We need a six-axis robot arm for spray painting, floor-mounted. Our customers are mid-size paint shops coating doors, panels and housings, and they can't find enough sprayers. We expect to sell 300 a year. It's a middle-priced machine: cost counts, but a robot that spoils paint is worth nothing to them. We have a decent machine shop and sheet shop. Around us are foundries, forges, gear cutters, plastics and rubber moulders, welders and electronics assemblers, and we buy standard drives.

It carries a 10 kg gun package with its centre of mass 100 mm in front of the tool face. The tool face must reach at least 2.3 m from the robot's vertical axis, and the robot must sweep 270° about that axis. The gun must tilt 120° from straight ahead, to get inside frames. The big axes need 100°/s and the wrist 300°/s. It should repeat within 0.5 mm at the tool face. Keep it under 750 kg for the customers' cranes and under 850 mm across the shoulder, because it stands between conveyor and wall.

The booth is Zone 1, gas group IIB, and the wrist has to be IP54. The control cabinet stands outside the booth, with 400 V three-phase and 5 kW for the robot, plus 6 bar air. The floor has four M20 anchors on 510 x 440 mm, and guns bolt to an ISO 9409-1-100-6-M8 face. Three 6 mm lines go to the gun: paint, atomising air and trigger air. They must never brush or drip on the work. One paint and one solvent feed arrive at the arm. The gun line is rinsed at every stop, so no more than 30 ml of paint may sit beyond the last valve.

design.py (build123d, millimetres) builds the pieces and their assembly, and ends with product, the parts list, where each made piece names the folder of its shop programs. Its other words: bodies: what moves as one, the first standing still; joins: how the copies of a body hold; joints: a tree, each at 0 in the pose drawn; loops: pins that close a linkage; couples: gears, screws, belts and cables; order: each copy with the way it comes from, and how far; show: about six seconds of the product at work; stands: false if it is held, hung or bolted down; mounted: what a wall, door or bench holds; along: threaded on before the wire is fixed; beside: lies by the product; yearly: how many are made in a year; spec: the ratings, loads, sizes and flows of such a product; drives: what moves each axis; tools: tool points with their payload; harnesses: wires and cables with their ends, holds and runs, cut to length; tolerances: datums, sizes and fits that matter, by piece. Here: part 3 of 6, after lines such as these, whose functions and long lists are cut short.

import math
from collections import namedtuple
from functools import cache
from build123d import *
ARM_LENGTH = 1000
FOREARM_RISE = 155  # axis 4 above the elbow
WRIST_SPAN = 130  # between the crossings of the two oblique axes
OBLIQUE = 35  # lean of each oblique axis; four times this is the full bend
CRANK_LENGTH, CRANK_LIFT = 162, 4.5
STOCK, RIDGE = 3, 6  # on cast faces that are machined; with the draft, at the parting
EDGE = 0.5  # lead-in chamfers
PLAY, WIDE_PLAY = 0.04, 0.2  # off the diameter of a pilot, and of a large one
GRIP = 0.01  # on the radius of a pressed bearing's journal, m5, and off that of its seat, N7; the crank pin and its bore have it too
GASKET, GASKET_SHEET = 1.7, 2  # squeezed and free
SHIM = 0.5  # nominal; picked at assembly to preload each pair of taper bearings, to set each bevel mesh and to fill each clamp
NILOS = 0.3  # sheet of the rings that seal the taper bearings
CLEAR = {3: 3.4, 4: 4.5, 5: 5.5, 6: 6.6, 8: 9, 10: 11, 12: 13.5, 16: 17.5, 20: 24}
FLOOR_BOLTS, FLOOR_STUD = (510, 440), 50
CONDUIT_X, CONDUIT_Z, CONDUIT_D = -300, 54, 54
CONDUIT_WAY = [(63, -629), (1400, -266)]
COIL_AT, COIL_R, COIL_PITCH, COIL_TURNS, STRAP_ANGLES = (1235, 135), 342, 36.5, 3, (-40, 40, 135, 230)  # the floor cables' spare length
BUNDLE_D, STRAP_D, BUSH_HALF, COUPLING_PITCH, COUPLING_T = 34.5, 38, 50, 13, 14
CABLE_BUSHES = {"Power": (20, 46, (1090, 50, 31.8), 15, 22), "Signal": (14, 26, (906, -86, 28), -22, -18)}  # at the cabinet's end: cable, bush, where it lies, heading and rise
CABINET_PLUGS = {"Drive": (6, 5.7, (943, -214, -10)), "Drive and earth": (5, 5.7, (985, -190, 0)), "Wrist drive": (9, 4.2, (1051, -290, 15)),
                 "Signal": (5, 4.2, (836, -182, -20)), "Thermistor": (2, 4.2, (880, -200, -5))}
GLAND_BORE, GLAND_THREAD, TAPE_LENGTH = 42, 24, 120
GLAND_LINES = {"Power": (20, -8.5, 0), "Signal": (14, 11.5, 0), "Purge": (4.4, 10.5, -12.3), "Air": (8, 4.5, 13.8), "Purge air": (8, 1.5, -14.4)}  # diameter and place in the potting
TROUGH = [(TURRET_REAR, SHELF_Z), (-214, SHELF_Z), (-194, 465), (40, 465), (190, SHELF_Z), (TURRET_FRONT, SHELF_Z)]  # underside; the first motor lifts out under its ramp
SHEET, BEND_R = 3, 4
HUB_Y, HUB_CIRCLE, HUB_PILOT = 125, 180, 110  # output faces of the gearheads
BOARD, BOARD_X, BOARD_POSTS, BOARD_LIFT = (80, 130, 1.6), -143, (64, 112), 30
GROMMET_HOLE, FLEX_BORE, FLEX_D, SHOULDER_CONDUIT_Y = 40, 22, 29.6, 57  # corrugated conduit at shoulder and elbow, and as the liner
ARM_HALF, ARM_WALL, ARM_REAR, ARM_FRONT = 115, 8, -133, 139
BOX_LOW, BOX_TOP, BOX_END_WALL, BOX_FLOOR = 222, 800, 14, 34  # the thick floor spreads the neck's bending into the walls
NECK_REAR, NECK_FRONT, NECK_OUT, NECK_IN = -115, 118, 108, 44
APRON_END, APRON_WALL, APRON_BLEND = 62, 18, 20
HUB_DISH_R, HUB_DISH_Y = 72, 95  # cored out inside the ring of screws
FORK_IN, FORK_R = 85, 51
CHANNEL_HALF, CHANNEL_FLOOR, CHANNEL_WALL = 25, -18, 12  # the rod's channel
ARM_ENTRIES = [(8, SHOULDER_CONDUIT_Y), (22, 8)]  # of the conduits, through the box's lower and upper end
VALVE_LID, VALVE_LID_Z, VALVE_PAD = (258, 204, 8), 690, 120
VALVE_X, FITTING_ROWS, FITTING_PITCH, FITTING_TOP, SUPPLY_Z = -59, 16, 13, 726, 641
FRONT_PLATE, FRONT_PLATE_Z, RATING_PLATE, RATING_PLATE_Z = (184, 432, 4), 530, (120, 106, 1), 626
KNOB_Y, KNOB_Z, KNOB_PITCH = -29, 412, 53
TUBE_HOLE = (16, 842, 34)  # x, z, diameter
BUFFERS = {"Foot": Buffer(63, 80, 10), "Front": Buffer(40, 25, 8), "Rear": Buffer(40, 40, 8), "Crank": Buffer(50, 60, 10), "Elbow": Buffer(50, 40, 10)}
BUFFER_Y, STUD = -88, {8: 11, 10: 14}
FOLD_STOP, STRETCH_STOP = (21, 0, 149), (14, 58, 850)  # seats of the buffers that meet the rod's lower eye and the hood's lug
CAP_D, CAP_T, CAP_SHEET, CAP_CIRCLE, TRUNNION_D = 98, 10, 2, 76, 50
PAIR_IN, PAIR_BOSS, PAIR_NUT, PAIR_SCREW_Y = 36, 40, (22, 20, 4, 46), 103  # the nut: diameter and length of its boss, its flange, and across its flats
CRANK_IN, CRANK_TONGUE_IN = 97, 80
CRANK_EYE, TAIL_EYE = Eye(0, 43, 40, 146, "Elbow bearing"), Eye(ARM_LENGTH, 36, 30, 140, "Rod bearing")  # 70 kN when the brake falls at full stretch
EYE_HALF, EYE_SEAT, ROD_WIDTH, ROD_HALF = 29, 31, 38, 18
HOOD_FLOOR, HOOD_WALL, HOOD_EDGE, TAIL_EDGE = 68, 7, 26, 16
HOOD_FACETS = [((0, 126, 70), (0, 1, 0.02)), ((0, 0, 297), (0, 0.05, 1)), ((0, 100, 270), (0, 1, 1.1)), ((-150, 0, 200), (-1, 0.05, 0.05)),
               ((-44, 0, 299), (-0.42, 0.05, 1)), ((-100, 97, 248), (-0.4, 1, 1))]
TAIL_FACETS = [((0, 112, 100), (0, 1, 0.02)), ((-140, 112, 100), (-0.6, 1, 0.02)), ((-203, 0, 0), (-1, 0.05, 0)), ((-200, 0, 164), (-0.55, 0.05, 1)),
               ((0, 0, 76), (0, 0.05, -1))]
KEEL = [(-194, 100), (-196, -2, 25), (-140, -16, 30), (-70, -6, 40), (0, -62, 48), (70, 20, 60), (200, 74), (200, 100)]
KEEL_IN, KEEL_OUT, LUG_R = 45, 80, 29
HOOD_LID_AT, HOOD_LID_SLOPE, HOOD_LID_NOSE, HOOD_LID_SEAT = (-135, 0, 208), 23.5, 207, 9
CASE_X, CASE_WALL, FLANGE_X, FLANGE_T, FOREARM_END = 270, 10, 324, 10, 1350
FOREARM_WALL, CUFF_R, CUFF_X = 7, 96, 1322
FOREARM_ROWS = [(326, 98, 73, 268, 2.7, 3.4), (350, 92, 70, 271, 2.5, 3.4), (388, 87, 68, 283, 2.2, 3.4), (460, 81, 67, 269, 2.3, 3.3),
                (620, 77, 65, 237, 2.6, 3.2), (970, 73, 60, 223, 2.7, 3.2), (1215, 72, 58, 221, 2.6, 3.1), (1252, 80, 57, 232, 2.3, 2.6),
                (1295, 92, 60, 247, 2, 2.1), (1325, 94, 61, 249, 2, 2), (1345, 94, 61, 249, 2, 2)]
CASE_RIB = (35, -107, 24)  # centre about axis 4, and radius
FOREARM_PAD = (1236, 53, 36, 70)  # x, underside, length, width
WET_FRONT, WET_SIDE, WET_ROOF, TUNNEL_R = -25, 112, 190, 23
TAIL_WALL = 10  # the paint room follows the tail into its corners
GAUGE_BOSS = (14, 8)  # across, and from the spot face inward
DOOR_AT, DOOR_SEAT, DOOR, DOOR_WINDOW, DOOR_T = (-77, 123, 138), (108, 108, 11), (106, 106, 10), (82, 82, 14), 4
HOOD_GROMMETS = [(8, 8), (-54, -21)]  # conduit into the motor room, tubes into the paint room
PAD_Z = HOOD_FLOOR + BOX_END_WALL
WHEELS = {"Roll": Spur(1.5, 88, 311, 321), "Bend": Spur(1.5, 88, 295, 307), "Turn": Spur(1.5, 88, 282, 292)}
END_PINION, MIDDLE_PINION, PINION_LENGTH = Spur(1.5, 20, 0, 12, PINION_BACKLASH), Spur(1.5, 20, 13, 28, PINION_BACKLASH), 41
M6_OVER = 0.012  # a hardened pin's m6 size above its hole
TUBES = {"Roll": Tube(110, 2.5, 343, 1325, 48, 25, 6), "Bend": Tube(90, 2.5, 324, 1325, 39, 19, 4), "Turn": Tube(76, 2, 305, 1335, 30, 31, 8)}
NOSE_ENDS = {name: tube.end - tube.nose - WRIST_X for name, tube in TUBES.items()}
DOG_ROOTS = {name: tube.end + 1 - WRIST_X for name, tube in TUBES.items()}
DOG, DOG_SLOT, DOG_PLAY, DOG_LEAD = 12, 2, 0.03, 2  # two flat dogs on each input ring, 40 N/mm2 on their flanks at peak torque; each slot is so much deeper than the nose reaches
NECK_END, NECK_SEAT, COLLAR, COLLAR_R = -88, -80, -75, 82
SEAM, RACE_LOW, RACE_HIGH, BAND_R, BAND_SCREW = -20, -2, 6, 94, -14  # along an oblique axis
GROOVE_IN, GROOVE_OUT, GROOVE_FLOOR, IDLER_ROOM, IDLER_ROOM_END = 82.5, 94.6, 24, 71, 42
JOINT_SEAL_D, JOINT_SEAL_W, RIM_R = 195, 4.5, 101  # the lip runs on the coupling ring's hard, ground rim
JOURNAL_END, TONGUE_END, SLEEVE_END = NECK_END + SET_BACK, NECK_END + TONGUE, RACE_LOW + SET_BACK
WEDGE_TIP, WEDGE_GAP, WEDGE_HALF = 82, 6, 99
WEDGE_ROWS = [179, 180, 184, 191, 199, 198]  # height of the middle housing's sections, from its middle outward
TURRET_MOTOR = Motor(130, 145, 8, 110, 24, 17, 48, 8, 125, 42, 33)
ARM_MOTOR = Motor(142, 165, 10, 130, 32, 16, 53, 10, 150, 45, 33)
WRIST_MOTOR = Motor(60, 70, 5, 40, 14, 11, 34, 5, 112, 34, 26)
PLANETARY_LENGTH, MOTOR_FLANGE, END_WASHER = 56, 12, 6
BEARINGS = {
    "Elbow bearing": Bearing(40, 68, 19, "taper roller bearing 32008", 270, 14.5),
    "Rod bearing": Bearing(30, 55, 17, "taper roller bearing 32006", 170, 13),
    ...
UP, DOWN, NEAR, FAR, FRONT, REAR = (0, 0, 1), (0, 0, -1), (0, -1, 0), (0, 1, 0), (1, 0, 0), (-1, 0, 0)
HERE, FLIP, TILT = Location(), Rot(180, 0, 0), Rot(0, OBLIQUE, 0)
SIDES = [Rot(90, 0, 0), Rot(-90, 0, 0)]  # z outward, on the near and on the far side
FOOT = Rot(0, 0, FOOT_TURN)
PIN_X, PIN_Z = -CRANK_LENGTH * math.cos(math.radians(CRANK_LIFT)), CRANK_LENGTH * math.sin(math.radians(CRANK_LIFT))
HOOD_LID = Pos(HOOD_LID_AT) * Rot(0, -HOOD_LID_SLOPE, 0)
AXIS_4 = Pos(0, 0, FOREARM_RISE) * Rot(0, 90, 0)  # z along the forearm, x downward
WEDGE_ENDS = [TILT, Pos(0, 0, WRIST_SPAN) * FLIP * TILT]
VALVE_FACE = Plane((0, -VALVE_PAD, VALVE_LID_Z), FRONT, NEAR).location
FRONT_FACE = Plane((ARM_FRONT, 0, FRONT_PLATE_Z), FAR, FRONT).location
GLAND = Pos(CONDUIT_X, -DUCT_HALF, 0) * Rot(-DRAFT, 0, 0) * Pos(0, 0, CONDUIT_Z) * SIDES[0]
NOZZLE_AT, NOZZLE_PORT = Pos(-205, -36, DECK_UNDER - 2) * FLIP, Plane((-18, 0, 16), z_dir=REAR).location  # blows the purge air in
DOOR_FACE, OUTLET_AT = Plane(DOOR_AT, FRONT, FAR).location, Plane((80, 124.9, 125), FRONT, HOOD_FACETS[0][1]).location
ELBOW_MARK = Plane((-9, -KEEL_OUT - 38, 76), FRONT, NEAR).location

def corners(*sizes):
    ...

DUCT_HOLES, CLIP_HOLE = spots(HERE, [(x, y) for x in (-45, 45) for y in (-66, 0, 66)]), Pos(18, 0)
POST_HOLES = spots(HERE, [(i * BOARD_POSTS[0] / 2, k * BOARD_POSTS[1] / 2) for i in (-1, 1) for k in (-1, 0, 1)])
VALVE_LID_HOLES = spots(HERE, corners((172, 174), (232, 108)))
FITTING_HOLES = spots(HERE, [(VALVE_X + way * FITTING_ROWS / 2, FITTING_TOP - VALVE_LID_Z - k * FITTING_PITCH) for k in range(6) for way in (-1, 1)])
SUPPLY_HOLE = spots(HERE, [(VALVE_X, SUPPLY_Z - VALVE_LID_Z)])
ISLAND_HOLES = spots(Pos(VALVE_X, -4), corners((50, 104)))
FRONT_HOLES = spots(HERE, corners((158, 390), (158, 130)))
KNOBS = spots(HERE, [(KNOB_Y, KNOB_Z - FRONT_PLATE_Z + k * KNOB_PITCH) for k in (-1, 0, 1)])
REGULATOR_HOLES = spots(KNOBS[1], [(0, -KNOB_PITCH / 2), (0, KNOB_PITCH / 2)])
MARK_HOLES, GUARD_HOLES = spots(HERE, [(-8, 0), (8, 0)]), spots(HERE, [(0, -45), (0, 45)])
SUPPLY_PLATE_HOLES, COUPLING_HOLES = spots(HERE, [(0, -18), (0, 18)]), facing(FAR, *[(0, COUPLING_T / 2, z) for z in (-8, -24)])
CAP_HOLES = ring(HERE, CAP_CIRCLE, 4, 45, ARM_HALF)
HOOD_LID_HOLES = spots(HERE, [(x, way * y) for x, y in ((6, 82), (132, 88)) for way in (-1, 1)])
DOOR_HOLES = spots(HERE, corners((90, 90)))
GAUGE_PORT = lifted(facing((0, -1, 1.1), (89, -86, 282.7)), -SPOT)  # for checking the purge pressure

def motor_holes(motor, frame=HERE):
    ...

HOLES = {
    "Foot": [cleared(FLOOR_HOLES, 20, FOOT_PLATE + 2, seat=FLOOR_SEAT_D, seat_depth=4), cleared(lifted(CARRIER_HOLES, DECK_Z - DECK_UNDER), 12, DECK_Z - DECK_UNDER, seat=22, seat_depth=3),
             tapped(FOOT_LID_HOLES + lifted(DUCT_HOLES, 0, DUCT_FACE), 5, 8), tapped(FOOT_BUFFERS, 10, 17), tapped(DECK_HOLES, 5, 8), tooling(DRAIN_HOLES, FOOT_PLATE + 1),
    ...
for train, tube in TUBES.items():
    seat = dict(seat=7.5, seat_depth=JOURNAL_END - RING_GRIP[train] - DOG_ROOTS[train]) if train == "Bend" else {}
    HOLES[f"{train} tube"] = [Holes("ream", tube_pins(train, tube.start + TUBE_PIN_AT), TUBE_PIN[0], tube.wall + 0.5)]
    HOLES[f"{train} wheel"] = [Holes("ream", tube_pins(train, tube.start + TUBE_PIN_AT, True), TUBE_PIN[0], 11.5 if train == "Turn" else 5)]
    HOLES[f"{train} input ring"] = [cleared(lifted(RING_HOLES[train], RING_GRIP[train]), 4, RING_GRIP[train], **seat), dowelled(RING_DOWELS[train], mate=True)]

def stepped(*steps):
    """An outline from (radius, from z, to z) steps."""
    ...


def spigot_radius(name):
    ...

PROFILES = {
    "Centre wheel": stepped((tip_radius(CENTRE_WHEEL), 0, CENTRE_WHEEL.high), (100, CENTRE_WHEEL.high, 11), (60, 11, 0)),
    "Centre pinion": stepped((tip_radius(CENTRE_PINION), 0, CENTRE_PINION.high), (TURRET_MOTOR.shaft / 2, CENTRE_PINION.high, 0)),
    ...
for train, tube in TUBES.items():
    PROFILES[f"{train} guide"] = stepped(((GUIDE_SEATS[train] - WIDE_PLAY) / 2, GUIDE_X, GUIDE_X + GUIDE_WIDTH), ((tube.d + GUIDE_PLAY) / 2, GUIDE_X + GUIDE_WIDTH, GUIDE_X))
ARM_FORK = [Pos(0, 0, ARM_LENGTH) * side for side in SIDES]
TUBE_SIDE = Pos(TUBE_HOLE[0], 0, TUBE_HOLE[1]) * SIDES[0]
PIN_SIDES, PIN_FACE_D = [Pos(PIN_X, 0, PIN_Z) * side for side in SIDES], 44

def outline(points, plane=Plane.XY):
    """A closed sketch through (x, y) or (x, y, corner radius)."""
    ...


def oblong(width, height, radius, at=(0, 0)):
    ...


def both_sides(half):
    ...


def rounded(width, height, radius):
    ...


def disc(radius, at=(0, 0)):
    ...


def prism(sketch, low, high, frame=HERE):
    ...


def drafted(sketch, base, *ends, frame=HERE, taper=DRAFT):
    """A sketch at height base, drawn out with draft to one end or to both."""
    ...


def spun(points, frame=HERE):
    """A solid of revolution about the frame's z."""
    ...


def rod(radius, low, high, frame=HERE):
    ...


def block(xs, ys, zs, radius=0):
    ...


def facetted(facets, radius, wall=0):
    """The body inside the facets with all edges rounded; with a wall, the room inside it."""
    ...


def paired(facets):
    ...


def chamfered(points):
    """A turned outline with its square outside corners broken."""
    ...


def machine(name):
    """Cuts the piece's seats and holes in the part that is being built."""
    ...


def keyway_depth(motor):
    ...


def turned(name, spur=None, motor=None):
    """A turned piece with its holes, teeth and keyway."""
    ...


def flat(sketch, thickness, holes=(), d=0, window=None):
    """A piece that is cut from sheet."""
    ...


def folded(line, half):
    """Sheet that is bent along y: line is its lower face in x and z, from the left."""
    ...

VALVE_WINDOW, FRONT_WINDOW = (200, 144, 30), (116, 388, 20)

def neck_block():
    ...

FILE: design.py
@cache
def arm_casting():
    apron, (stop_x, _, stop_z) = NECK_FRONT - APRON_WALL, FOLD_STOP
    with BuildSketch() as side:
        add(outline([(ARM_REAR, BOX_LOW, 8), (apron, BOX_LOW, 6), (apron, APRON_END, 6), (NECK_FRONT + 1, APRON_END, 6), (NECK_FRONT + 1, 288, 12), (ARM_FRONT, 308, 8),
                     (ARM_FRONT, 790, 30), (FORK_R - 4, ARM_LENGTH + 18), (4 - FORK_R, ARM_LENGTH + 18), (ARM_REAR, 810, 30)]))
        with Locations((0, ARM_LENGTH)):
            Circle(FORK_R)
    bracket = outline([(stop_x, BOX_LOW + 4), (stop_x, stop_z - 28, 6), (apron + 6, stop_z - 12), (apron + 6, stop_z + 8), (stop_x + 18, stop_z + 22, 10), (stop_x + 18, BOX_LOW + 4)])
    blend = outline([(-NECK_IN - 1, APRON_END + 12), (-NECK_IN - 1, 30), (-NECK_IN, 30), (-NECK_IN, APRON_END, APRON_BLEND), (-10, APRON_END), (-10, APRON_END + 12)])
    with BuildPart() as body:
        add(drafted(side.sketch, 0, ARM_HALF, -ARM_HALF, frame=SIDES[0]))
        add(neck_block().split(Plane.XZ.offset(NECK_IN), Keep.TOP))
        add(drafted(bracket, 0, NECK_IN + 2, -28, frame=SIDES[0]))  # carries the lower buffer, and ties the apron to the neck
        add(prism(blend, apron + 2, NECK_FRONT - 2, Plane.YZ.location))
        add(spun([(0, NECK_OUT), (114, NECK_OUT), (112, HUB_Y + STOCK), (60, HUB_Y + STOCK), (59, HUB_Y + 4 + STOCK), (40, HUB_Y + 4 + STOCK), (37, HUB_Y - 2), (0, HUB_Y - 2)], SIDES[0]))
        add(spun([(0, NECK_IN - 1), (HUB_DISH_R, NECK_IN - 1), (HUB_DISH_R - 3, HUB_DISH_Y, 15), (0, HUB_DISH_Y)], SIDES[0]), mode=Mode.SUBTRACT)
        add(drafted(oblong(VALVE_LID[0], VALVE_LID[1], 45), ARM_HALF - VALVE_PAD, STOCK, frame=VALVE_FACE))
        add(drafted(outline([(130, 312), (ARM_FRONT + STOCK + 1, 312), (ARM_FRONT + STOCK + 1, 750), (130, 750)]), 0, 94, -94, frame=SIDES[0]))
        add([drafted(disc(FORK_R - 4), ARM_HALF, ARM_HALF + STOCK, frame=at, taper=10) for at in ARM_FORK])
    with BuildPart() as room:
        ends = (BOX_LOW + BOX_FLOOR, BOX_TOP - BOX_END_WALL)
        add(block((ARM_REAR + ARM_WALL + 1, ARM_FRONT - 12), (ARM_WALL - ARM_HALF, ARM_HALF - ARM_WALL), ends, 3))
        add(rod(GROMMET_HOLE / 2 + 8, BOX_LOW + BOX_END_WALL, ends[0] + 1, Pos(ARM_ENTRIES[0])))
        add(prism(oblong(200, 2 * (CHANNEL_HALF + ARM_WALL), 12, (CHANNEL_FLOOR + CHANNEL_WALL - 100, 0)), BOX_LOW, BOX_TOP), mode=Mode.SUBTRACT)
        add(block((NECK_FRONT - 11, ARM_FRONT), (-ARM_HALF, ARM_HALF), (BOX_LOW, 310), 5), mode=Mode.SUBTRACT)  # the front wall steps in above the neck
        for holes in HOLES["Vertical arm"][1:5]:  # bosses keep these threads out of the purged room
            add([rod(holes.d + 2, -holes.depth - 7, 0, hole) for hole in holes.places], mode=Mode.SUBTRACT)
        add(prism(oblong(*VALVE_WINDOW), -20, STOCK, VALVE_FACE))
        add(prism(oblong(*FRONT_WINDOW), -20, STOCK + 2, FRONT_FACE))
        add([rod(GROMMET_HOLE / 2, z - 1, z + BOX_END_WALL + 1, Pos(at)) for at, z in zip(ARM_ENTRIES, (BOX_LOW, ends[1]))])
        add(prism(oblong(128, 2 * CHANNEL_HALF, 4, (CHANNEL_FLOOR - 64, 0)), BOX_LOW - 1, BOX_TOP + 1))
        add(block((ARM_REAR - 1, ARM_FRONT + 1), (-FORK_IN, FORK_IN), (BOX_TOP, ARM_LENGTH + FORK_R + 1)))
        add(rod(TUBE_HOLE[2] / 2 - STOCK, FORK_IN - 1, ARM_HALF, TUBE_SIDE))
        x, y, z = STRETCH_STOP
        add(prism(outline([(x, BOX_TOP), (x + 32, BOX_TOP), (x + 32, z + 27, 12), (x, z + 27, 2)]), -FORK_IN, 25 - y, SIDES[0]), mode=Mode.SUBTRACT)
    return body.part, [room.part]


def make_vertical_arm():
    body, rooms = arm_casting()
    with BuildPart() as arm:
        add(body)
        add(rooms, mode=Mode.SUBTRACT)
        add(prism(oblong(220, 470, 11), 0, STOCK + 2, FRONT_FACE), mode=Mode.SUBTRACT)
        add(prism(oblong(280, 230, 11), 0, STOCK + 2, VALVE_FACE), mode=Mode.SUBTRACT)
        machine("Vertical arm")
    return arm.part


def make_valve_lid():
    with BuildPart() as lid:
        extrude(oblong(VALVE_LID[0], VALVE_LID[1], 45), VALVE_LID[2])
        machine("Valve lid")
    return lid.part


def make_valve_gasket():
    return flat(oblong(VALVE_LID[0], VALVE_LID[1], 45), GASKET_SHEET, VALVE_LID_HOLES, CLEAR[8], oblong(*VALVE_WINDOW))


def make_front_plate():
    with BuildPart() as plate:
        add(flat(oblong(FRONT_PLATE[0], FRONT_PLATE[1], 14), FRONT_PLATE[2], FRONT_HOLES, CLEAR[6]))
        with Locations(*KNOBS):
            Hole(KNOB_HOLE / 2)
        with Locations(*REGULATOR_HOLES):
            Hole(CLEAR[5] / 2)
    return plate.part


def make_rating_plate():
    with BuildPart() as plate:
        extrude(oblong(*RATING_PLATE[:2], 3), RATING_PLATE[2])
    return plate.part


def make_front_gasket():
    return flat(oblong(FRONT_PLATE[0], FRONT_PLATE[1], 14), GASKET_SHEET, FRONT_HOLES, CLEAR[6], oblong(*FRONT_WINDOW))


ISLAND_EDGE = [(x + VALVE_X, y - 4, r) for x, y, r in rounded(62, 116, 3)]
REGULATOR_EDGE = [(x + KNOB_Y, y + KNOB_Z - FRONT_PLATE_Z, r) for x, y, r in rounded(38, 2 * KNOB_PITCH + 38, 6)]

ISLAND_PORTS, KNOB_HOLE = ISLAND_HOLES + FITTING_HOLES + SUPPLY_HOLE, 26


def make_island_gasket():  # keeps the pilot ports apart
    return flat(outline(ISLAND_EDGE), GASKET_SHEET, ISLAND_PORTS, CLEAR[4])


def make_regulator_gasket():
    with BuildPart() as gasket:
        add(flat(outline(REGULATOR_EDGE), GASKET_SHEET, REGULATOR_HOLES, CLEAR[5]))
        with Locations(*KNOBS):
            Hole(KNOB_HOLE / 2)
    return gasket.part


def make_zero_pointer():
    return flat(outline([(-16, 8, 3), (-16, -8, 3), (-4, -40, 3), (4, -40, 3), (16, -8, 3), (16, 8, 3)]), SHEET, MARK_HOLES, CLEAR[5])


def make_zero_plate():  # under the elbow cap's upper screw; its notch faces the boss on the hood
    return flat(outline([(-11, -19, 3), (12, -19, 3), (12, -2), (9, 0), (12, 2), (12, 19, 3), (-11, 19, 3)]), 2, [HERE], CLEAR[8])


def make_hose_guard():
    return flat(outline([(-15, -70, 8), (62, -70, 12), (72, -5, 30), (50, 72, 12), (-15, 72, 8)]), SHEET, GUARD_HOLES, CLEAR[5])


def make_coupling_bracket():  # takes the pull of the booth's paint hoses
    with BuildPart() as bracket:
        extrude(outline([(-12, -28, 6), (26, -28, 10), (63, -14, 6), (71, 13, 5), (26, 28, 10), (-12, 28, 6)]), SHEET)
        machine("Coupling bracket")
    return bracket.part


@cache
def crank_casting():
    with BuildSketch() as tongue:
        with Locations((PIN_X, PIN_Z)):
            Circle(41)
        with Locations(Rot(0, 0, -CRANK_LIFT)):
            Polygon((-43, -99), (-43, 99), (-CRANK_LENGTH - 16, 36), (-CRANK_LENGTH - 16, -36), align=None)
    with BuildPart() as body:
        add(drafted(disc(110), 2 - HUB_Y, 1 - CRANK_IN, frame=SIDES[0]))
        add(drafted(tongue.sketch, 2 - HUB_Y, -CRANK_TONGUE_IN, frame=SIDES[0]))
        add(spun([(0, -CRANK_TONGUE_IN), (39, -CRANK_TONGUE_IN), (33, STOCK - EYE_SEAT), (0, STOCK - EYE_SEAT)], PIN_SIDES[0]))
        add(spun([(37, HUB_Y - 2), (109, HUB_Y - 2), (108, HUB_Y + STOCK), (60, HUB_Y + STOCK), (59, HUB_Y + 4 + STOCK), (40, HUB_Y + 4 + STOCK)], SIDES[1]))
    return body.part, []


def make_crank():
    with BuildPart() as crank:
        add(crank_casting()[0])
        machine("Crank")
    return crank.part


@cache
def rod_casting():
    with BuildPart() as body:
        add(drafted(outline([(-ROD_WIDTH / 2, 0), (ROD_WIDTH / 2, 0), (ROD_WIDTH / 2, ARM_LENGTH), (-ROD_WIDTH / 2, ARM_LENGTH)]), 0, ROD_HALF, -ROD_HALF, frame=SIDES[0], taper=4))
        fillet([edge for edge in body.edges().filter_by(Axis.Z) if abs(edge.center().Y) > 1], 6)
        add([drafted(disc(eye.radius, (0, eye.z)), 0, EYE_HALF + STOCK, -EYE_HALF - STOCK, frame=SIDES[0]) for eye in (CRANK_EYE, TAIL_EYE)])
    return body.part, []


def make_rod():
    with BuildPart() as link:
        add(rod_casting()[0])
        machine("Rod")
    return link.part


def make_crank_pin():
    return turned("Crank pin")


def make_rod_pin():
    return turned("Rod pin")


def make_trunnion():
    return turned("Trunnion")


def make_trunnion_nut():  # bottoms on the trunnion's end, and preloads the pair through its shim
    with BuildPart() as nut:
        add(turned("Trunnion nut"))
        Box(TRUNNION_D + 1, PAIR_NUT[3], 2 * KEEL_OUT, mode=Mode.INTERSECT)
    return nut.part


def make_trunnion_cap():
    return flat(disc(CAP_D / 2), CAP_SHEET, CAP_HOLES, CLEAR[8])


# ================================================================ elbow hood, gear case and forearm
HOOD_MOUTH = [(-103, 92, 25), (103, 92, 25), (103, 230, 10), (60, 270, 10), (-60, 270, 10), (-103, 230, 10)]  # y, z; the wrist motors pass it
HOOD_HATCH = [(22, -80, 20), (110, -72, 20), (175, -40, 20), (175, 40, 20), (110, 72, 20), (22, 80, 20)]
HOOD_LID_EDGE = [(-12, 121, 28), (108, 120, 80), (HOOD_LID_NOSE, 79, 20)]
GEAR_ROOM = both_sides([(-111, 36, 11), (-74, 99, 11), (0, 99, 60), (74, 90, 30)])  # about axis 4


@cache
def hood_body(wall=0):
    floor = paired([((0, 0, HOOD_FLOOR), (0, 0.025, -1))])
    return facetted([((400, 0, 0), FRONT), *floor, *paired(HOOD_FACETS)], HOOD_EDGE, wall)


def tail_body(wall=0):
    return facetted([((-60, 0, 0), FRONT), *paired(TAIL_FACETS)], TAIL_EDGE, wall)


@cache
def hood_section():
    """The outline that hood, gear case and forearm flange share, about axis 4."""
    face = hood_body().split(Plane.YZ.offset(CASE_X), Keep.BOTTOM).faces().sort_by(Axis.X)[-1]
    return Sketch([face.transform_shape(Matrix((Pos(0, 0, -CASE_X) * AXIS_4.inverse()).wrapped.Transformation()))])


@cache
def elbow_housing_casting():
    with BuildPart() as body:
        add(hood_body())
        split(bisect_by=Plane(HOOD_LID).offset(STOCK), keep=Keep.BOTTOM)
        split(bisect_by=Plane.YZ.offset(CASE_X + STOCK), keep=Keep.BOTTOM)
        add(tail_body())
        add([drafted(sketch, 0, KEEL_OUT - 1, 1 - KEEL_OUT, frame=SIDES[0]) for sketch in (outline(KEEL), disc(FORK_R), disc(LUG_R, (PIN_X, PIN_Z)))])
        add([drafted(disc(46), KEEL_OUT - 1, KEEL_OUT + STOCK, frame=at, taper=10) for at in SIDES])
        add(drafted(oblong(28, 20, 3), -45, 7, frame=ELBOW_MARK))  # zero mark of axis 3
    inside = hood_body(HOOD_WALL).split(Plane(HOOD_LID).offset(-16), Keep.BOTTOM)
    entries = [rod(GROMMET_HOLE / 2, HOOD_FLOOR - 2, PAD_Z + 1, Pos(at)) for at in HOOD_GROMMETS]
    with BuildPart() as room:  # purged, for the motors
        add(inside)
        split(bisect_by=Plane.YZ.offset(CASE_X - 26), keep=Keep.BOTTOM)
        split(bisect_by=Plane.YZ.offset(-100), keep=Keep.TOP)
        add(prism(outline(HOOD_MOUTH), CASE_X - 30, CASE_X + RIDGE + 1, Plane.YZ.location))
        add(prism(outline(HOOD_HATCH), -20, RIDGE + 1, HOOD_LID))
        add(block((-200, WET_FRONT + HOOD_WALL), (-200, 200), (0, WET_ROOF + HOOD_WALL), 4 + HOOD_WALL), mode=Mode.SUBTRACT)
        add(rod(TUNNEL_R + HOOD_WALL, WET_FRONT, FLANGE_X, AXIS_4), mode=Mode.SUBTRACT)
        add(block((CASE_X - 60, FLANGE_X), (-5, 5), (HOOD_FLOOR, FOREARM_RISE)), mode=Mode.SUBTRACT)
        add(prism(oblong(64, 56, 4, HOOD_GROMMETS[0]), HOOD_FLOOR, PAD_Z), mode=Mode.SUBTRACT)
        add(rod(GAUGE_BOSS[0] / 2, -GAUGE_BOSS[1], 0, GAUGE_PORT[0]), mode=Mode.SUBTRACT)
        add([entries[0], rod(16.5, -HOOD_WALL - 1, 1, OUTLET_AT)])
    with BuildPart() as wet:  # open to the booth, for the paint
        add(inside)
        add(tail_body(TAIL_WALL))
        add(block((-200, WET_FRONT), (-200, WET_SIDE), (PAD_Z, WET_ROOF), 4), mode=Mode.INTERSECT)
        add(spun(stepped((GROMMET_HOLE / 2, WET_FRONT - 1, WET_FRONT + BOX_END_WALL), (TUNNEL_R, WET_FRONT + BOX_END_WALL, CASE_X + RIDGE + 1), (0, CASE_X + RIDGE + 1, WET_FRONT - 1)), AXIS_4))
        add([entries[1], prism(oblong(*DOOR_WINDOW), -20, 5, DOOR_FACE)])
    with BuildPart() as fork:  # between the two webs of the keel
        add(block((-205, 205), (-KEEL_IN, KEEL_IN), (-65, HOOD_FLOOR - 0.5)))
        add([rod(22, EYE_SEAT - STOCK, KEEL_IN, at) for at in PIN_SIDES], mode=Mode.SUBTRACT)
        add([drafted(disc(FORK_R - 2), KEEL_IN, PAIR_BOSS, frame=at, taper=45) for at in SIDES], mode=Mode.SUBTRACT)
    return body.part, [room.part, wet.part, fork.part]


def make_elbow_housing():
    body, rooms = elbow_housing_casting()
    with BuildPart() as housing:
        add(body)
        for room in rooms:
            add(room, mode=Mode.SUBTRACT)
        split(bisect_by=Plane(HOOD_LID), keep=Keep.BOTTOM)
        split(bisect_by=Plane.YZ.offset(CASE_X), keep=Keep.BOTTOM)
        add(rod(24, -EYE_SEAT - SHIM, EYE_SEAT + SHIM, PIN_SIDES[0]), mode=Mode.SUBTRACT)
        add(prism(oblong(*DOOR_SEAT), 0, 5, DOOR_FACE), mode=Mode.SUBTRACT)
        machine("Elbow housing")
    return housing.part


def make_paint_door():
    return flat(oblong(*DOOR), DOOR_T, DOOR_HOLES, CLEAR[5])


@cache
def hood_lid_casting():
    def above(wall):
        return (HOOD_LID.inverse() * hood_body(wall)).split(Plane.XY.offset(GASKET), Keep.TOP).split(Plane((HOOD_LID_NOSE - 5 * wall, 0, 0), z_dir=(1, 0, 0.1)), Keep.BOTTOM)

    def with_stock(solid):
        return solid.fuse(Solid.extrude(solid.faces().sort_by(Axis.Z)[0], (0, 0, -2)))

    bosses = [drafted(disc(16), 60, -5, frame=hole, taper=2) for hole in HOOD_LID_HOLES]
    return with_stock(above(0)), [with_stock(above(HOOD_WALL)).cut(*bosses)]


def make_hood_lid():
    body, rooms = hood_lid_casting()
    with BuildPart() as lid:
        add(body)
        add(rooms, mode=Mode.SUBTRACT)
        split(bisect_by=Plane.XY.offset(GASKET), keep=Keep.TOP)
        machine("Hood lid")
    return lid.part


def make_hood_gasket():
    return flat(outline(both_sides(HOOD_LID_EDGE)), GASKET_SHEET, HOOD_LID_HOLES, CLEAR[6], outline(HOOD_HATCH))


def ribbed_section():
    x, y, radius = CASE_RIB
    with BuildSketch() as section:
        add(hood_section())
        add(disc(radius, (x, y)))
        fillet(section.vertices().sort_by_distance((x, y - radius, 0))[:2], 10.5)
    return section.sketch


def make_gear_case():
    with BuildPart() as case:
        add(prism(hood_section(), CASE_X, CASE_X + CASE_WALL))
        add(prism(ribbed_section(), CASE_X + CASE_WALL, FLANGE_X))
        add(prism(outline(GEAR_ROOM), CASE_X + CASE_WALL, FLANGE_X), mode=Mode.SUBTRACT)  # packed with grease
        machine("Gear case")
    return case.part


def oval(x, half, low, high, above, below):
    edges = []
    for rise, power in ((high - FOREARM_RISE, above), (low - FOREARM_RISE, below)):
        turns = [(math.cos(k * math.pi / 12), math.sin(k * math.pi / 12)) for k in range(13)]
        reach = [(abs(c) ** power + abs(s) ** power) ** (-1 / power) for c, s in turns]
        points = [Vector(x, half * r * c, FOREARM_RISE + rise * r * s) for r, (c, s) in zip(reach, turns)]
        edges.append(Edge.make_spline(points, [Vector(0, 0, way * rise * math.pi / 12) for way in (1, -1)], parameters=list(range(13)), scale=False))
    return Wire(edges)


def even(rows, count):
    """Rows at even steps, on curves that pass through the given ones and never overshoot them."""
    steps = [b[0] - a[0] for a, b in zip(rows, rows[1:])]
    rates = [[(v - u) / h for u, v in zip(a, b)] for a, b, h in zip(rows, rows[1:], steps)]
    slopes = [rates[0], *([2 * p * q / (p + q) if p * q > 0 else 0 for p, q in zip(a, b)] for a, b in zip(rates, rates[1:])), rates[-1]]
    out = []
    for i in range(count):
        s, k = i * sum(steps) / (count - 1), 0
        while k < len(steps) - 1 and s > steps[k]:
            s, k = s - steps[k], k + 1
        t, h = s / steps[k], steps[k]
        out.append([(1 + 2 * t) * (1 - t) ** 2 * a + t * (1 - t) ** 2 * h * p + t * t * (3 - 2 * t) * b + t * t * (t - 1) * h * q
                    for a, b, p, q in zip(rows[k], rows[k + 1], slopes[k], slopes[k + 1])])
    return out


@cache
def forearm_casting():
    with BuildPart() as body:
        add(Solid.make_loft([oval(*row) for row in even(FOREARM_ROWS, 44)]))
        add(prism(hood_section(), FLANGE_X - STOCK, FLANGE_X + FLANGE_T, AXIS_4))
        add(spun([(0, CUFF_X - 4), (CUFF_R - 4, CUFF_X - 4), (CUFF_R, CUFF_X), (CUFF_R, FOREARM_END + STOCK), (0, FOREARM_END + STOCK)], AXIS_4))
        x, low, length, width = FOREARM_PAD
        add(drafted(oblong(length, 24, 4, (x, low + 12)), 0, width / 2, -width / 2, frame=SIDES[0], taper=3))

    def round_row(x, radius):
        return x, radius, FOREARM_RISE - radius, FOREARM_RISE + radius, 2, 2

    wall = FOREARM_WALL
    rows = [(x, half - wall, low + wall, high - wall, *full) for x, half, low, high, *full in FOREARM_ROWS[2:8]]
    rows = [round_row(FLANGE_X - RIDGE - 1, 59), round_row(346, 59), (400, *rows[0][1:3], rows[0][3] - 3, *rows[0][4:]), *rows[1:], round_row(1300, 83), round_row(FOREARM_END + RIDGE + 1, 83)]
    return body.part, [Solid.make_loft([oval(*row) for row in even(rows, 60)])]


def make_forearm():
    body, rooms = forearm_casting()
    with BuildPart() as forearm:
        add(body)
        add(rooms, mode=Mode.SUBTRACT)
        split(bisect_by=Plane.YZ.offset(FLANGE_X), keep=Keep.TOP)
        machine("Forearm")
    return forearm.part


# ================================================================ wrist drives
def dog_slot(tube):
    """The slot for a dog, with a flared mouth; x runs along the tube from its end."""
    half = (DOG + DOG_PLAY) / 2
    flank = [(-tube.nose - DOG_SLOT, half, 3), (-DOG_LEAD, half), (8, half + DOG_LEAD + 8)]
    return outline([(x, -y, *rest) for x, y, *rest in flank] + flank[::-1])


def drive_tube(name):
    """A tube that is bonded and pinned to its wheel, with two slots for the wrist's dogs."""
    tube = TUBES[name]
    with BuildPart() as piece:
        with BuildSketch(Plane.XY.offset(tube.start)):
            Circle(tube.d / 2)
            Circle(tube.d / 2 - tube.wall, mode=Mode.SUBTRACT)
        extrude(amount=tube.end - tube.start)
        add(prism(dog_slot(tube), -tube.d, tube.d, Plane((0, 0, tube.end), UP, FRONT).location), mode=Mode.SUBTRACT)
        machine(f"{name} tube")
    return piece.part


def make_roll_tube():
    return drive_tube("Roll")


def make_bend_tube():
    return drive_tube("Bend")


def make_turn_tube():
    return drive_tube("Turn")


def make_roll_guide():
    return turned("Roll guide")


def make_bend_guide():
    return turned("Bend guide")


def make_turn_guide():
    return turned("Turn guide")


def make_roll_wheel():
    return turned("Roll wheel", WHEELS["Roll"])


def make_bend_wheel():
    return turned("Bend wheel", WHEELS["Bend"])


def make_turn_wheel():
    return turned("Turn wheel", WHEELS["Turn"])


def make_end_pinion():
    return turned("End pinion", END_PINION, WRIST_MOTOR)


def make_middle_pinion():
    return turned("Middle pinion", MIDDLE_PINION, WRIST_MOTOR)


# ================================================================ hollow wrist
def hoop(radius, frame):
    return frame * Wire.make_circle(radius)


def housing_casting(end, end_r, room_end, room_r, room_shift, bore):
    """A shell from a round end, square to the wrist's axis, to the spigot of an oblique joint."""
    seam = TILT * Pos(0, 0, SEAM)
    with BuildPart() as body:
        add(Solid.make_loft([hoop(end_r, Pos(0, 0, end - STOCK)), hoop(BAND_R, seam * Pos(0, 0, 2))], ruled=True))
        add(rod(88 + STOCK, SEAM, RACE_LOW + STOCK, TILT))
        if end > NECK_END:
            add(rod(70, JOURNAL_END - STOCK, end - 1))
    with BuildPart() as room:
        add(Solid.make_loft([hoop(room_r, Pos(room_shift, 0, room_end)), hoop(78, seam)], ruled=True))
        add(rod(78, SEAM, RACE_LOW + RIDGE + 1, TILT))
        add(rod(bore - STOCK, NECK_END - RIDGE - 1, room_end + 1))
    return body.part, [room.part]


@cache
def inner_housing_casting():
    return housing_casting(COLLAR, COLLAR_R, -68, 64, -11, 55)


@cache
def outer_housing_casting():
    return housing_casting(NECK_END, 62, -72, 52, -4, 40.5)


@cache
def middle_housing_casting():  # one casting, as its gears go in from the two ends
    steps, spread = len(WEDGE_ROWS) - 1, OBLIQUE + 0.8
    fan = [(spread * k / steps, WEDGE_ROWS[abs(k)]) for k in range(-steps, steps + 1)]
    sections = [Pos(-WEDGE_TIP - 1, 0, WRIST_SPAN / 2) * Rot(0, -angle, 0) * Pos(WEDGE_GAP + high / 2, 0) * AXIS_4.inverse()
                * oval(0, WEDGE_HALF, FOREARM_RISE - high / 2, FOREARM_RISE + high / 2, 2, 2) for angle, high in fan]
    with BuildPart() as body:
        add(Solid.make_loft(sections))
        for end in WEDGE_ENDS:
            add(spun([(0, SLEEVE_END - STOCK), (RIM_R, SLEEVE_END - STOCK), (RIM_R, RACE_HIGH + 1), (RIM_R - 6, RACE_HIGH + 6), (0, RACE_HIGH + 6)], end))
    with BuildPart() as room:
        mouths = [hoop(IDLER_ROOM - STOCK, end * Pos(0, 0, 34)) for end in WEDGE_ENDS]
        add([rod(IDLER_ROOM - STOCK, RACE_LOW - RIDGE - 1, 34, end) for end in WEDGE_ENDS])
        add(Solid.make_loft([mouths[0], mouths[0].mirror(Plane.XY.offset(WRIST_SPAN / 2))], ruled=True))
    return body.part, [room.part]


def wrist_housing(name, casting):
    body, rooms = casting
    with BuildPart() as housing:
        add(body)
        add(rooms, mode=Mode.SUBTRACT)
        machine(name)
    return housing.part


def make_inner_housing():
    return wrist_housing("Inner housing", inner_housing_casting())


def make_middle_housing():
    return wrist_housing("Middle housing", middle_housing_casting())


def make_outer_housing():
    return wrist_housing("Outer housing", outer_housing_casting())


def make_mounting_ring():
    return turned("Mounting ring")


def make_seal_plate():
    return turned("Seal plate")


def dog_relief(name):
    """The inner end of the cut beside a dog's flank."""
    tube, aside = TUBES[name], (DOG + TUBES[name].relief) / 2
    return math.sqrt((tube.d / 2 - tube.wall) ** 2 - aside ** 2), aside


def input_ring(name):
    """The collar is milled down to the spigot, but for two dogs with a relief beside each flank."""
    tube, (relief, aside) = TUBES[name], dog_relief(name)
    with BuildPart() as piece:
        add(turned(f"{name} input ring"))
        with BuildSketch(Plane.XY.offset(NOSE_ENDS[name])):
            Circle(tube.d)
            Circle(spigot_radius(name), mode=Mode.SUBTRACT)
            Rectangle(2 * tube.d, DOG, mode=Mode.SUBTRACT)
            with Locations(*corners((2 * relief + 10, 2 * aside))):
                SlotCenterToCenter(10, tube.relief)
        extrude(amount=DOG_ROOTS[name] - NOSE_ENDS[name], mode=Mode.SUBTRACT)
    return piece.part


def make_roll_input_ring():
    return input_ring("Roll")


def make_bend_input_ring():
    return input_ring("Bend")


def make_turn_input_ring():
    return input_ring("Turn")


def mesh_shim(name):
    """It lies between a bearing's inner ring and its shoulder, and sets a bevel gear's depth in its mesh"""
    bore = BEARINGS[name].bore
    with BuildPart() as shim:
        extrude(disc(bore / 2 + 2.5), SHIM)
        Hole((bore + WIDE_PLAY) / 2)
    return shim.part


def make_turn_shim():
    return mesh_shim("Turn gear bearing")


def make_bend_shim():
    return mesh_shim("Bend gear bearing")


def make_idler_shim():
    return mesh_shim("Wrist bearing")


def make_coupling_shim():
    return mesh_shim("Oblique bearing")


def clamp_shim(name):
    """It fills the gap between a clamp and a bearing's outer ring; it is picked last, 0 to 0.02 under that gap"""
    d = BEARINGS[name].d
    with BuildPart() as shim:
        extrude(disc(d / 2), SHIM)
        Hole(d / 2 - 2.5)
    return shim.part


def make_turn_clamp_shim():
    return clamp_shim("Turn gear bearing")


def make_bend_clamp_shim():
    return clamp_shim("Bend gear bearing")


def make_idler_clamp_shim():
    return clamp_shim("Wrist bearing")


def make_bend_gear():
    return turned("Bend gear")


def make_bend_ring():
    return turned("Bend ring")


def make_clamp_ring():
    return turned("Clamp ring")


def make_coupling_ring():
    return turned("Coupling ring")


def make_turn_gear():
    return turned("Turn gear")


def make_idler():
    return turned("Idler")


def make_retainer():
    return turned("Retainer")


def make_tool_flange():
    return turned("Tool flange")


def make_liner_sleeve():  # turns freely round the forearm's corrugated liner at each end of the hollow shaft
    return turned("Liner sleeve")


def make_liner_cuff():  # grips and seals the wrist's own liner in each turn gear, so the gear room is shut; the two gears turn as one
    return revolved(PROFILES["Liner cuff"])


def make_measurement_board():  # reads the six resolvers
    return flat(oblong(BOARD[0], BOARD[1], 3), BOARD[2], POST_HOLES, 4.3)


# ================================================================ standard parts
CAP_HEADS = {4: (7, 3), 5: (8.5, 4), 6: (10, 5), 8: (13, 6), 10: (16, 8), 12: (18, 10), 16: (24, 14)}  # diameter, key
BUTTON_HEADS = {4: (7.6, 2.5), 5: (9.5, 3), 6: (10.5, 4), 8: (14, 5), 10: (17.5, 6)}
WASHERS = {5: (5.3, 10, 1), 8: (8.4, 16, 1.6), 10: (10.5, 20, 2), 12: (13, 24, 2.5), 20: (21, 37, 3)}
CLIP_LEGS, CLIP_WALL = 1.8, 2.3


def hexagon(across):
    with BuildSketch() as sketch:
        RegularPolygon(across / 2, 6, major_radius=False)
    return sketch.sketch


@cache
def make_screw(standard, d, length):
    r = d / 2
    if standard == "ISO10642":
        key, high, head = 0.625 * d, 0, [(r, -0.62 * d), (1.12 * d, 0)]
    elif standard == "ISO7380":
        (across, key), high = BUTTON_HEADS[d], 0.55 * d
        head = [(r, 0), (across / 2, 0), (across / 2, 0.15 * high), (0.42 * across, 0.55 * high), (0.62 * key, high)]
    else:
        (across, key), high = CAP_HEADS[d], d
        head = [(r, 0), (across / 2, 0), (across / 2, 0.9 * d), (across / 2 - 0.1 * d, d)]
    with BuildPart() as screw:
        revolve(outline([(0, -length), (r - 0.5, -length), (r, 0.5 - length), *head, (0, high)], Plane.XZ), Axis.Z)
        add(prism(hexagon(key), high - 0.45 * d, high), mode=Mode.SUBTRACT)
    return screw.part


def revolved(points, *cut):
    with BuildPart() as piece:
        revolve(outline(points, Plane.XZ), Axis.Z)
        if cut:
            add(cut, mode=Mode.SUBTRACT)
    return piece.part


@cache
def make_ring(bore, d, thick):
    return revolved(stepped((d / 2, 0, thick), (bore / 2, thick, 0)))


@cache
def make_dowel(d, length, tight=0):
    return revolved(chamfered(stepped(((d + tight) / 2, 0, length), (0, length, 0))))


def make_diamond_pin(d, shank, head):
    """Its head is relieved toward the pilot, so it sets the angle only."""
    with BuildPart() as pin:
        revolve(outline(chamfered(stepped(((d + M6_OVER) / 2, 0, shank), (d / 2, shank, shank + head), (0, shank + head, 0))), Plane.XZ), Axis.Z)
        with BuildSketch(Plane.XY.offset(shank)):
            Circle(d)
            Polygon((0.4 * d, 0), (0, 0.7 * d), (-0.4 * d, 0), (0, -0.7 * d), align=None, mode=Mode.SUBTRACT)
        extrude(amount=head, mode=Mode.SUBTRACT)
    return pin.part


def make_spring_pin(d, wall, length):
    with BuildPart() as pin:
        revolve(outline(chamfered(stepped((d / 2, 0, length), (d / 2 - wall, length, 0))), Plane.XZ), Axis.Z)
        add(block((0, d), (-0.5, 0.5), (0, length)), mode=Mode.SUBTRACT)
    return pin.part


@cache
def make_race(name, outer):
    """One ring of a bearing; the rollers are the ridge on the inner ring."""
    bore, d, width = BEARINGS[name][:3]
    pitch, gap, ridge = (bore + d) / 4, (d - bore) / 14, (d - bore) / 7
    if outer:
        cup = BEARINGS[name].cup or width
        return revolved(chamfered([(d / 2, 0), (d / 2, cup), (pitch + gap, cup), (pitch + gap, width / 2 + ridge - gap), (pitch + ridge, width / 2),
                                   (pitch + gap, width / 2 - ridge + gap), (pitch + gap, 0)]))
    ridge -= 0.03
    return revolved([(pitch - gap, 0), (pitch - gap, width / 2 - ridge - gap), (pitch + ridge, width / 2), (pitch - gap, width / 2 + ridge + gap), (pitch - gap, width),
                     (bore / 2 + EDGE, width), (bore / 2, width - EDGE), (bore / 2, EDGE), (bore / 2 + EDGE, 0)])


def make_nilos_ring(name):
    """A steel disc that is clamped with the cone; its rim runs on the cup's face."""
    size = BEARINGS[name]
    rim = size.d / 2 - 1.5
    return revolved(stepped((rim, size.cup + 0.03, size.width + NILOS), (size.bore / 2 + 0.05, size.width + NILOS, size.width), (rim - NILOS, size.width, size.cup + 0.03)))


GREASE_NIPPLE_D = 6  # thread, major diameter
GREASE_NIPPLE_DEEP = 5.5  # length of the thread
GREASE_NIPPLE_AF = 7  # hexagon, across flats
GREASE_NIPPLE_BODY = 3  # height of the hexagon
GREASE_NIPPLE_ANGLE = 0  # the head's lean from the thread's axis
GREASE_NIPPLE_Z = 3  # height at which the head's axis leaves the thread's
GREASE_NIPPLE_OUT = 0  # along the head's axis to its foot
GREASE_NIPPLE_HEAD = 6.5  # diameter of the head's bead, which the coupler grips


def make_grease_nipple_nipple():
    lean = math.radians(GREASE_NIPPLE_ANGLE)
    along = (math.sin(lean), 0, math.cos(lean))
    with BuildPart() as nipple:
        Cylinder(GREASE_NIPPLE_D / 2, GREASE_NIPPLE_DEEP, align=(Align.CENTER, Align.CENTER, Align.MAX))
        chamfer(nipple.edges().group_by(Axis.Z)[0], 0.6)
        with BuildSketch():
            RegularPolygon(GREASE_NIPPLE_AF / 2, 6, major_radius=False, rotation=30)  # a flat faces +x
        extrude(amount=GREASE_NIPPLE_BODY)
        with BuildSketch(Plane(origin=(0, 0, GREASE_NIPPLE_Z), x_dir=(along[2], 0, -along[0]), z_dir=(0, -1, 0))):  # half the head
            f = GREASE_NIPPLE_OUT
            Polygon((0, 0), (3, 0), (3, f), (2.45, f + 1.4), (2.45, f + 2.8), (GREASE_NIPPLE_HEAD / 2, f + 3.8), (GREASE_NIPPLE_HEAD / 2, f + 4.9), (1.6, f + 7.5), (0, f + 7.5), align=None)
        revolve(axis=Axis((0, 0, GREASE_NIPPLE_Z), along))
        with Locations(Plane(origin=(0, 0, GREASE_NIPPLE_Z), x_dir=(along[2], 0, -along[0]), z_dir=along).offset(GREASE_NIPPLE_OUT + 7.5)):
            Cylinder(1, 1, mode=Mode.SUBTRACT)
            with Locations((0, 0, -0.9)):
                Sphere(0.9)  # the ball that closes it
        with Locations((0, 0, -GREASE_NIPPLE_DEEP)):
            Cylinder(1.25, GREASE_NIPPLE_DEEP + GREASE_NIPPLE_Z, align=(Align.CENTER, Align.CENTER, Align.MIN), mode=Mode.SUBTRACT)
    return nipple.part


def make_plug(d):
    return revolved(chamfered(stepped((d / 2, -d, 0), (0, 0, -d))), prism(hexagon(d / 2), -0.4 * d, 0))


def clip_loop(bore):
    return Pos(0, 0, bore / 2 + CLIP_WALL) * SIDES[0]


def make_p_clip(bore):
    with BuildPart() as clip:
        extrude(oblong(24, 12, 2, (12, 0)), CLIP_LEGS)
        add(rod(bore / 2 + CLIP_WALL, -6, 6, clip_loop(bore)))
        add([rod(bore / 2, -6, 6, clip_loop(bore)), rod(2.65, 0, CLIP_LEGS, CLIP_HOLE)], mode=Mode.SUBTRACT)
    return clip.part


def make_eye_bolt():  # DIN 580 M12; the two carry the robot only on a spreader
    with BuildPart() as bolt:
        revolve(outline([(0, -20.5), (5, -20.5), (6, -19.5), (6, 0), (15, 0), (15, 4.5), (3.4, 10), (0, 10)], Plane.XZ), Axis.Z)
        with Locations(Location((0, 0, 28), (90, 0, 0))):
            Torus(21, 6)
    return bolt.part


def make_buffer(name):
    d, high, stud = BUFFERS[name]
    return revolved([(0, -STUD[stud]), (stud / 2, -STUD[stud]), (stud / 2, 0), (d / 2, 0), (d / 2, high, 3), (0, high)])


def make_pillar(d, length):
    with BuildPart() as pillar:
        extrude(hexagon(CAP_HEADS[d][0]), length)
        add(rod(d / 2, -1.5 * d, 0))
        add(rod(d / 2, length - 2.5 * d, length), mode=Mode.SUBTRACT)
    return pillar.part


def make_grommet(wall, bore, hole):
    return revolved(stepped((hole / 2 + 2, -3, 0), (hole / 2, 0, wall), (hole / 2 + 4, wall, wall + 4), (bore / 2, wall + 4, -3)))


def make_sealant_bead():
    with BuildPart() as bead:
        add(folded(TROUGH, 1))
    return bead.part


def make_tie_mount():
    with BuildPart() as mount:
        extrude(oblong(28, 28, 2), 2)
        extrude(oblong(12, 8, 1), 7)
        add(block((-3, 3), (-4, 4), (2, 5)), mode=Mode.SUBTRACT)
    return mount.part


def make_conduit_fitting():
    return revolved(stepped((25, -GLAND_THREAD, 0), (31, 0, 12), (29, 12, 46), (31, 46, 60), (CONDUIT_D / 2 - 0.1, 60, 16), (GLAND_BORE / 2, 16, -GLAND_THREAD)))


def make_gland_potting():  # closes round each line, so the purge air stays in the foot
    with BuildPart() as potting:
        with BuildSketch():
            Circle(GLAND_BORE / 2 - 0.02)
            add([disc(d / 2, (x, y)) for d, x, y in GLAND_LINES.values()], mode=Mode.SUBTRACT)
        extrude(amount=-GLAND_THREAD)
    return potting.part


@cache
def conduit_line():
    with BuildLine() as line:
        FilletPolyline((FOOT * GLAND * Pos(0, 0, 66)).position, *[(x, y, CONDUIT_D / 2 + 0.5) for x, y in CONDUIT_WAY], radius=380)
    return line.wire()


def make_conduit(pitch=10):
    line = conduit_line()

    def hose(radii):
        frames = [Plane(line @ t, (line % t).cross(Vector(UP)), line % t).location for t in (k / (len(radii) - 1) for k in range(len(radii)))]
        return Solid.make_loft([*[hoop(radii[0], FOOT * GLAND * Pos(0, 0, z) * Rot(0, 0, 180)) for z in (16, 60)], *map(hoop, radii, frames)], ruled=True)

    count = round(line.length / pitch)
    with BuildPart() as conduit:
        add(hose(count * [CONDUIT_D / 2, CONDUIT_D / 2 - 2]))
        add(hose(count // 2 * [CONDUIT_D / 2 - 4]), mode=Mode.SUBTRACT)
    return conduit.part


def make_conduit_tape():
    line = conduit_line()
    frames = [Plane(line @ t, (line % t).cross(Vector(UP)), line % t).location for t in (k * TAPE_LENGTH / 12 / line.length for k in range(13))]
    with BuildPart() as tape:
        add(Solid.make_loft([hoop(CONDUIT_D / 2 + 1, frame) for frame in frames]))
        add(Solid.make_loft([hoop(CONDUIT_D / 2 - 0.1, frame) for frame in frames]), mode=Mode.SUBTRACT)
    return tape.part


def make_purge_plug():
    return revolved(stepped((4, 0, 8), (5.5, 8, 30), (4, 30, 37), (0, 37, 0)))

def make_cable_bush(name):
    """A potted lead-through for the cabinet's wall, on which the cable's screen ends."""
    cable, d = CABLE_BUSHES[name][:2]
    return revolved([(cable / 2 + 4, -BUSH_HALF), (d / 2, -10), (d / 2, BUSH_HALF, 1), (cable / 2, BUSH_HALF), (cable / 2 + 3, -BUSH_HALF)])


def make_coil_strap():
    with BuildPart() as strap:
        with BuildSketch(), Locations([(-COIL_PITCH * turn, 0) for turn in range(COIL_TURNS)]):
            Circle(STRAP_D / 2)
            Circle(BUNDLE_D / 2, mode=Mode.SUBTRACT)
        extrude(amount=4, both=True)
    return strap.part


def make_twin_coupling():
    with BuildPart() as coupling:
        extrude(oblong(COUPLING_PITCH + COUPLING_T, COUPLING_T, 6), -32)
        with GridLocations(COUPLING_PITCH, 0, 2, 1):
            Hole(2.5)
        add([rod(CLEAR[4] / 2, -COUPLING_T, 0, hole) for hole in COUPLING_HOLES], mode=Mode.SUBTRACT)
    return coupling.part


def make_cabinet_plug(name):
    columns, pitch, _ = CABINET_PLUGS[name]
    with BuildPart() as housing:
        extrude(oblong(columns * pitch + 1.2, 2 * pitch + 1.2, 0.5), 2.4 * pitch)
        with BuildSketch():
            with GridLocations(pitch, pitch, columns, 2):
                Rectangle(pitch - 0.6, pitch - 0.6)
                Rectangle(pitch - 2, pitch - 2, mode=Mode.SUBTRACT)
        extrude(amount=4.7 * pitch)
        add(block((-2, 2), (pitch, pitch + 3), (0, 2.4 * pitch)))
    return housing.part


def make_nut(d, across, high):
    with BuildPart() as nut:
        extrude(hexagon(across), high)
        Hole(d / 2)
    return nut.part


def make_floor_stud():  # what stands above the floor
    return revolved(chamfered(stepped((10, -FLOOR_STUD, 0), (0, 0, -FLOOR_STUD))))


def make_fitting():
    with BuildPart() as fitting:
        revolve(outline(stepped((3, -5, 0), (5.2, 0, 14), (4.2, 14, 16), (5.2, 16, 17.5), (3, 17.5, 4), (1.5, 4, -5)), Plane.XZ), Axis.Z)
    return fitting.part


def make_purge_nozzle():
    with BuildPart() as nozzle:
        add(spun(stepped((2.5, -6, 0), (8, 0, 25), (0, 25, -6))))
        add(rod(7, -27, 0, NOZZLE_PORT))
        add(rod(3, -28, 1, NOZZLE_PORT), mode=Mode.SUBTRACT)
    return nozzle.part


def make_elbow_fitting():
    with BuildPart() as fitting:
        extrude(hexagon(14), 6)
        add(rod(5, -7, 22))
        add(rod(7, -7, 22, Pos(0, 0, 17) * Rot(0, -90, 0)))
        add([rod(4, 0, 22, Pos(0, 0, 17) * Rot(0, -90, 0)), rod(3, -7, 17)], mode=Mode.SUBTRACT)
    return fitting.part


# ================================================================ bought units
SOCKETS = {"mega": (24.2, 13.1, 11), "mini": (18.1, 9.7, 9), "micro": (13, 7, 6)}  # Molex Mega-Fit, Mini-Fit and Micro-Fit 2x4


def rotor_radius(motor):
    return round(0.29 * motor.square)


def journal(motor):
    return motor.shaft / 2 + 2


def sockets(motor):
    """Mouths of the power and the resolver socket."""
    if motor is WRIST_MOTOR:
        return [Pos(x, 0, -motor.stator - motor.brake - motor.cap - 10) * FLIP * Rot(0, 0, 90) for x in (-9, 9)]
    return [Plane((-share * motor.square - 10, 0, z), FAR, REAR).location
            for share, z in ((0.42, -motor.stator - motor.brake / 2), (0.34, -motor.stator - motor.brake - motor.cap / 2))]


def flanged_case(motor, length, hole):
    """A square flange with its pilot and four holes, on a body whose corners are cut away for the screws."""
    with BuildPart() as case:
        with BuildSketch() as body:
            Rectangle(motor.square - 2, motor.square - 2)
            chamfer(body.vertices(), 0.3 * motor.square)
        extrude(amount=-length)
        if hole:
            extrude(oblong(motor.square, motor.square, motor.square / 14), -MOTOR_FLANGE)
            extrude(disc(motor.pilot / 2 - PLAY / 2), 3)
            add([rod(hole / 2, -MOTOR_FLANGE, 0, at) for at in motor_holes(motor)], mode=Mode.SUBTRACT)
        Hole(journal(motor) + 0.02)
    return case.part


def keyed_end(motor, start):
    """A shaft end with its key and tapped centre hole."""
    end = start + motor.reach - motor.shoulder
    with BuildPart() as shaft:
        add(rod(motor.shaft / 2 + GRIP * (motor is WRIST_MOTOR), start, end))
        add(block((motor.shaft / 2 - 3, keyway_depth(motor) - 0.3), (-motor.key / 2, motor.key / 2), (start + 3, end - 3)))
        if motor is not WRIST_MOTOR:
            add(rod(5, end - 24, end), mode=Mode.SUBTRACT)
    return shaft.part


def make_stator(motor):
    hole = {TURRET_MOTOR: CLEAR[8], ARM_MOTOR: motor.screw, WRIST_MOTOR: 0}[motor]
    with BuildPart() as stator:
        add(flanged_case(motor, motor.stator, hole))
        add(rod(rotor_radius(motor) + 0.6, 10 - motor.stator, -16), mode=Mode.SUBTRACT)
    return stator.part


def make_rotor(motor):
    tail, nose = 8 - motor.stator - motor.brake - motor.cap, 20 if motor is WRIST_MOTOR else motor.shoulder
    with BuildPart() as rotor:
        revolve(outline(stepped((journal(motor), tail, -motor.stator - 12), (0.33 * motor.square, -motor.stator - 12, -motor.stator - 6), (journal(motor), -motor.stator - 6, 11 - motor.stator),
                                (rotor_radius(motor), 11 - motor.stator, -17), (journal(motor), -17, nose), (0, nose, tail)), Plane.XZ), Axis.Z)
        if motor is not WRIST_MOTOR:
            add(keyed_end(motor, motor.shoulder))
    return rotor.part


def make_brake(motor):
    top = -motor.stator
    return revolved(stepped((0.42 * motor.square, top - motor.brake, top), (journal(motor) + 1, top, top - 5.9), (0.35 * motor.square, top - 5.9, top - 12.1),
                            (journal(motor) + 1, top - 12.1, top - motor.brake)))
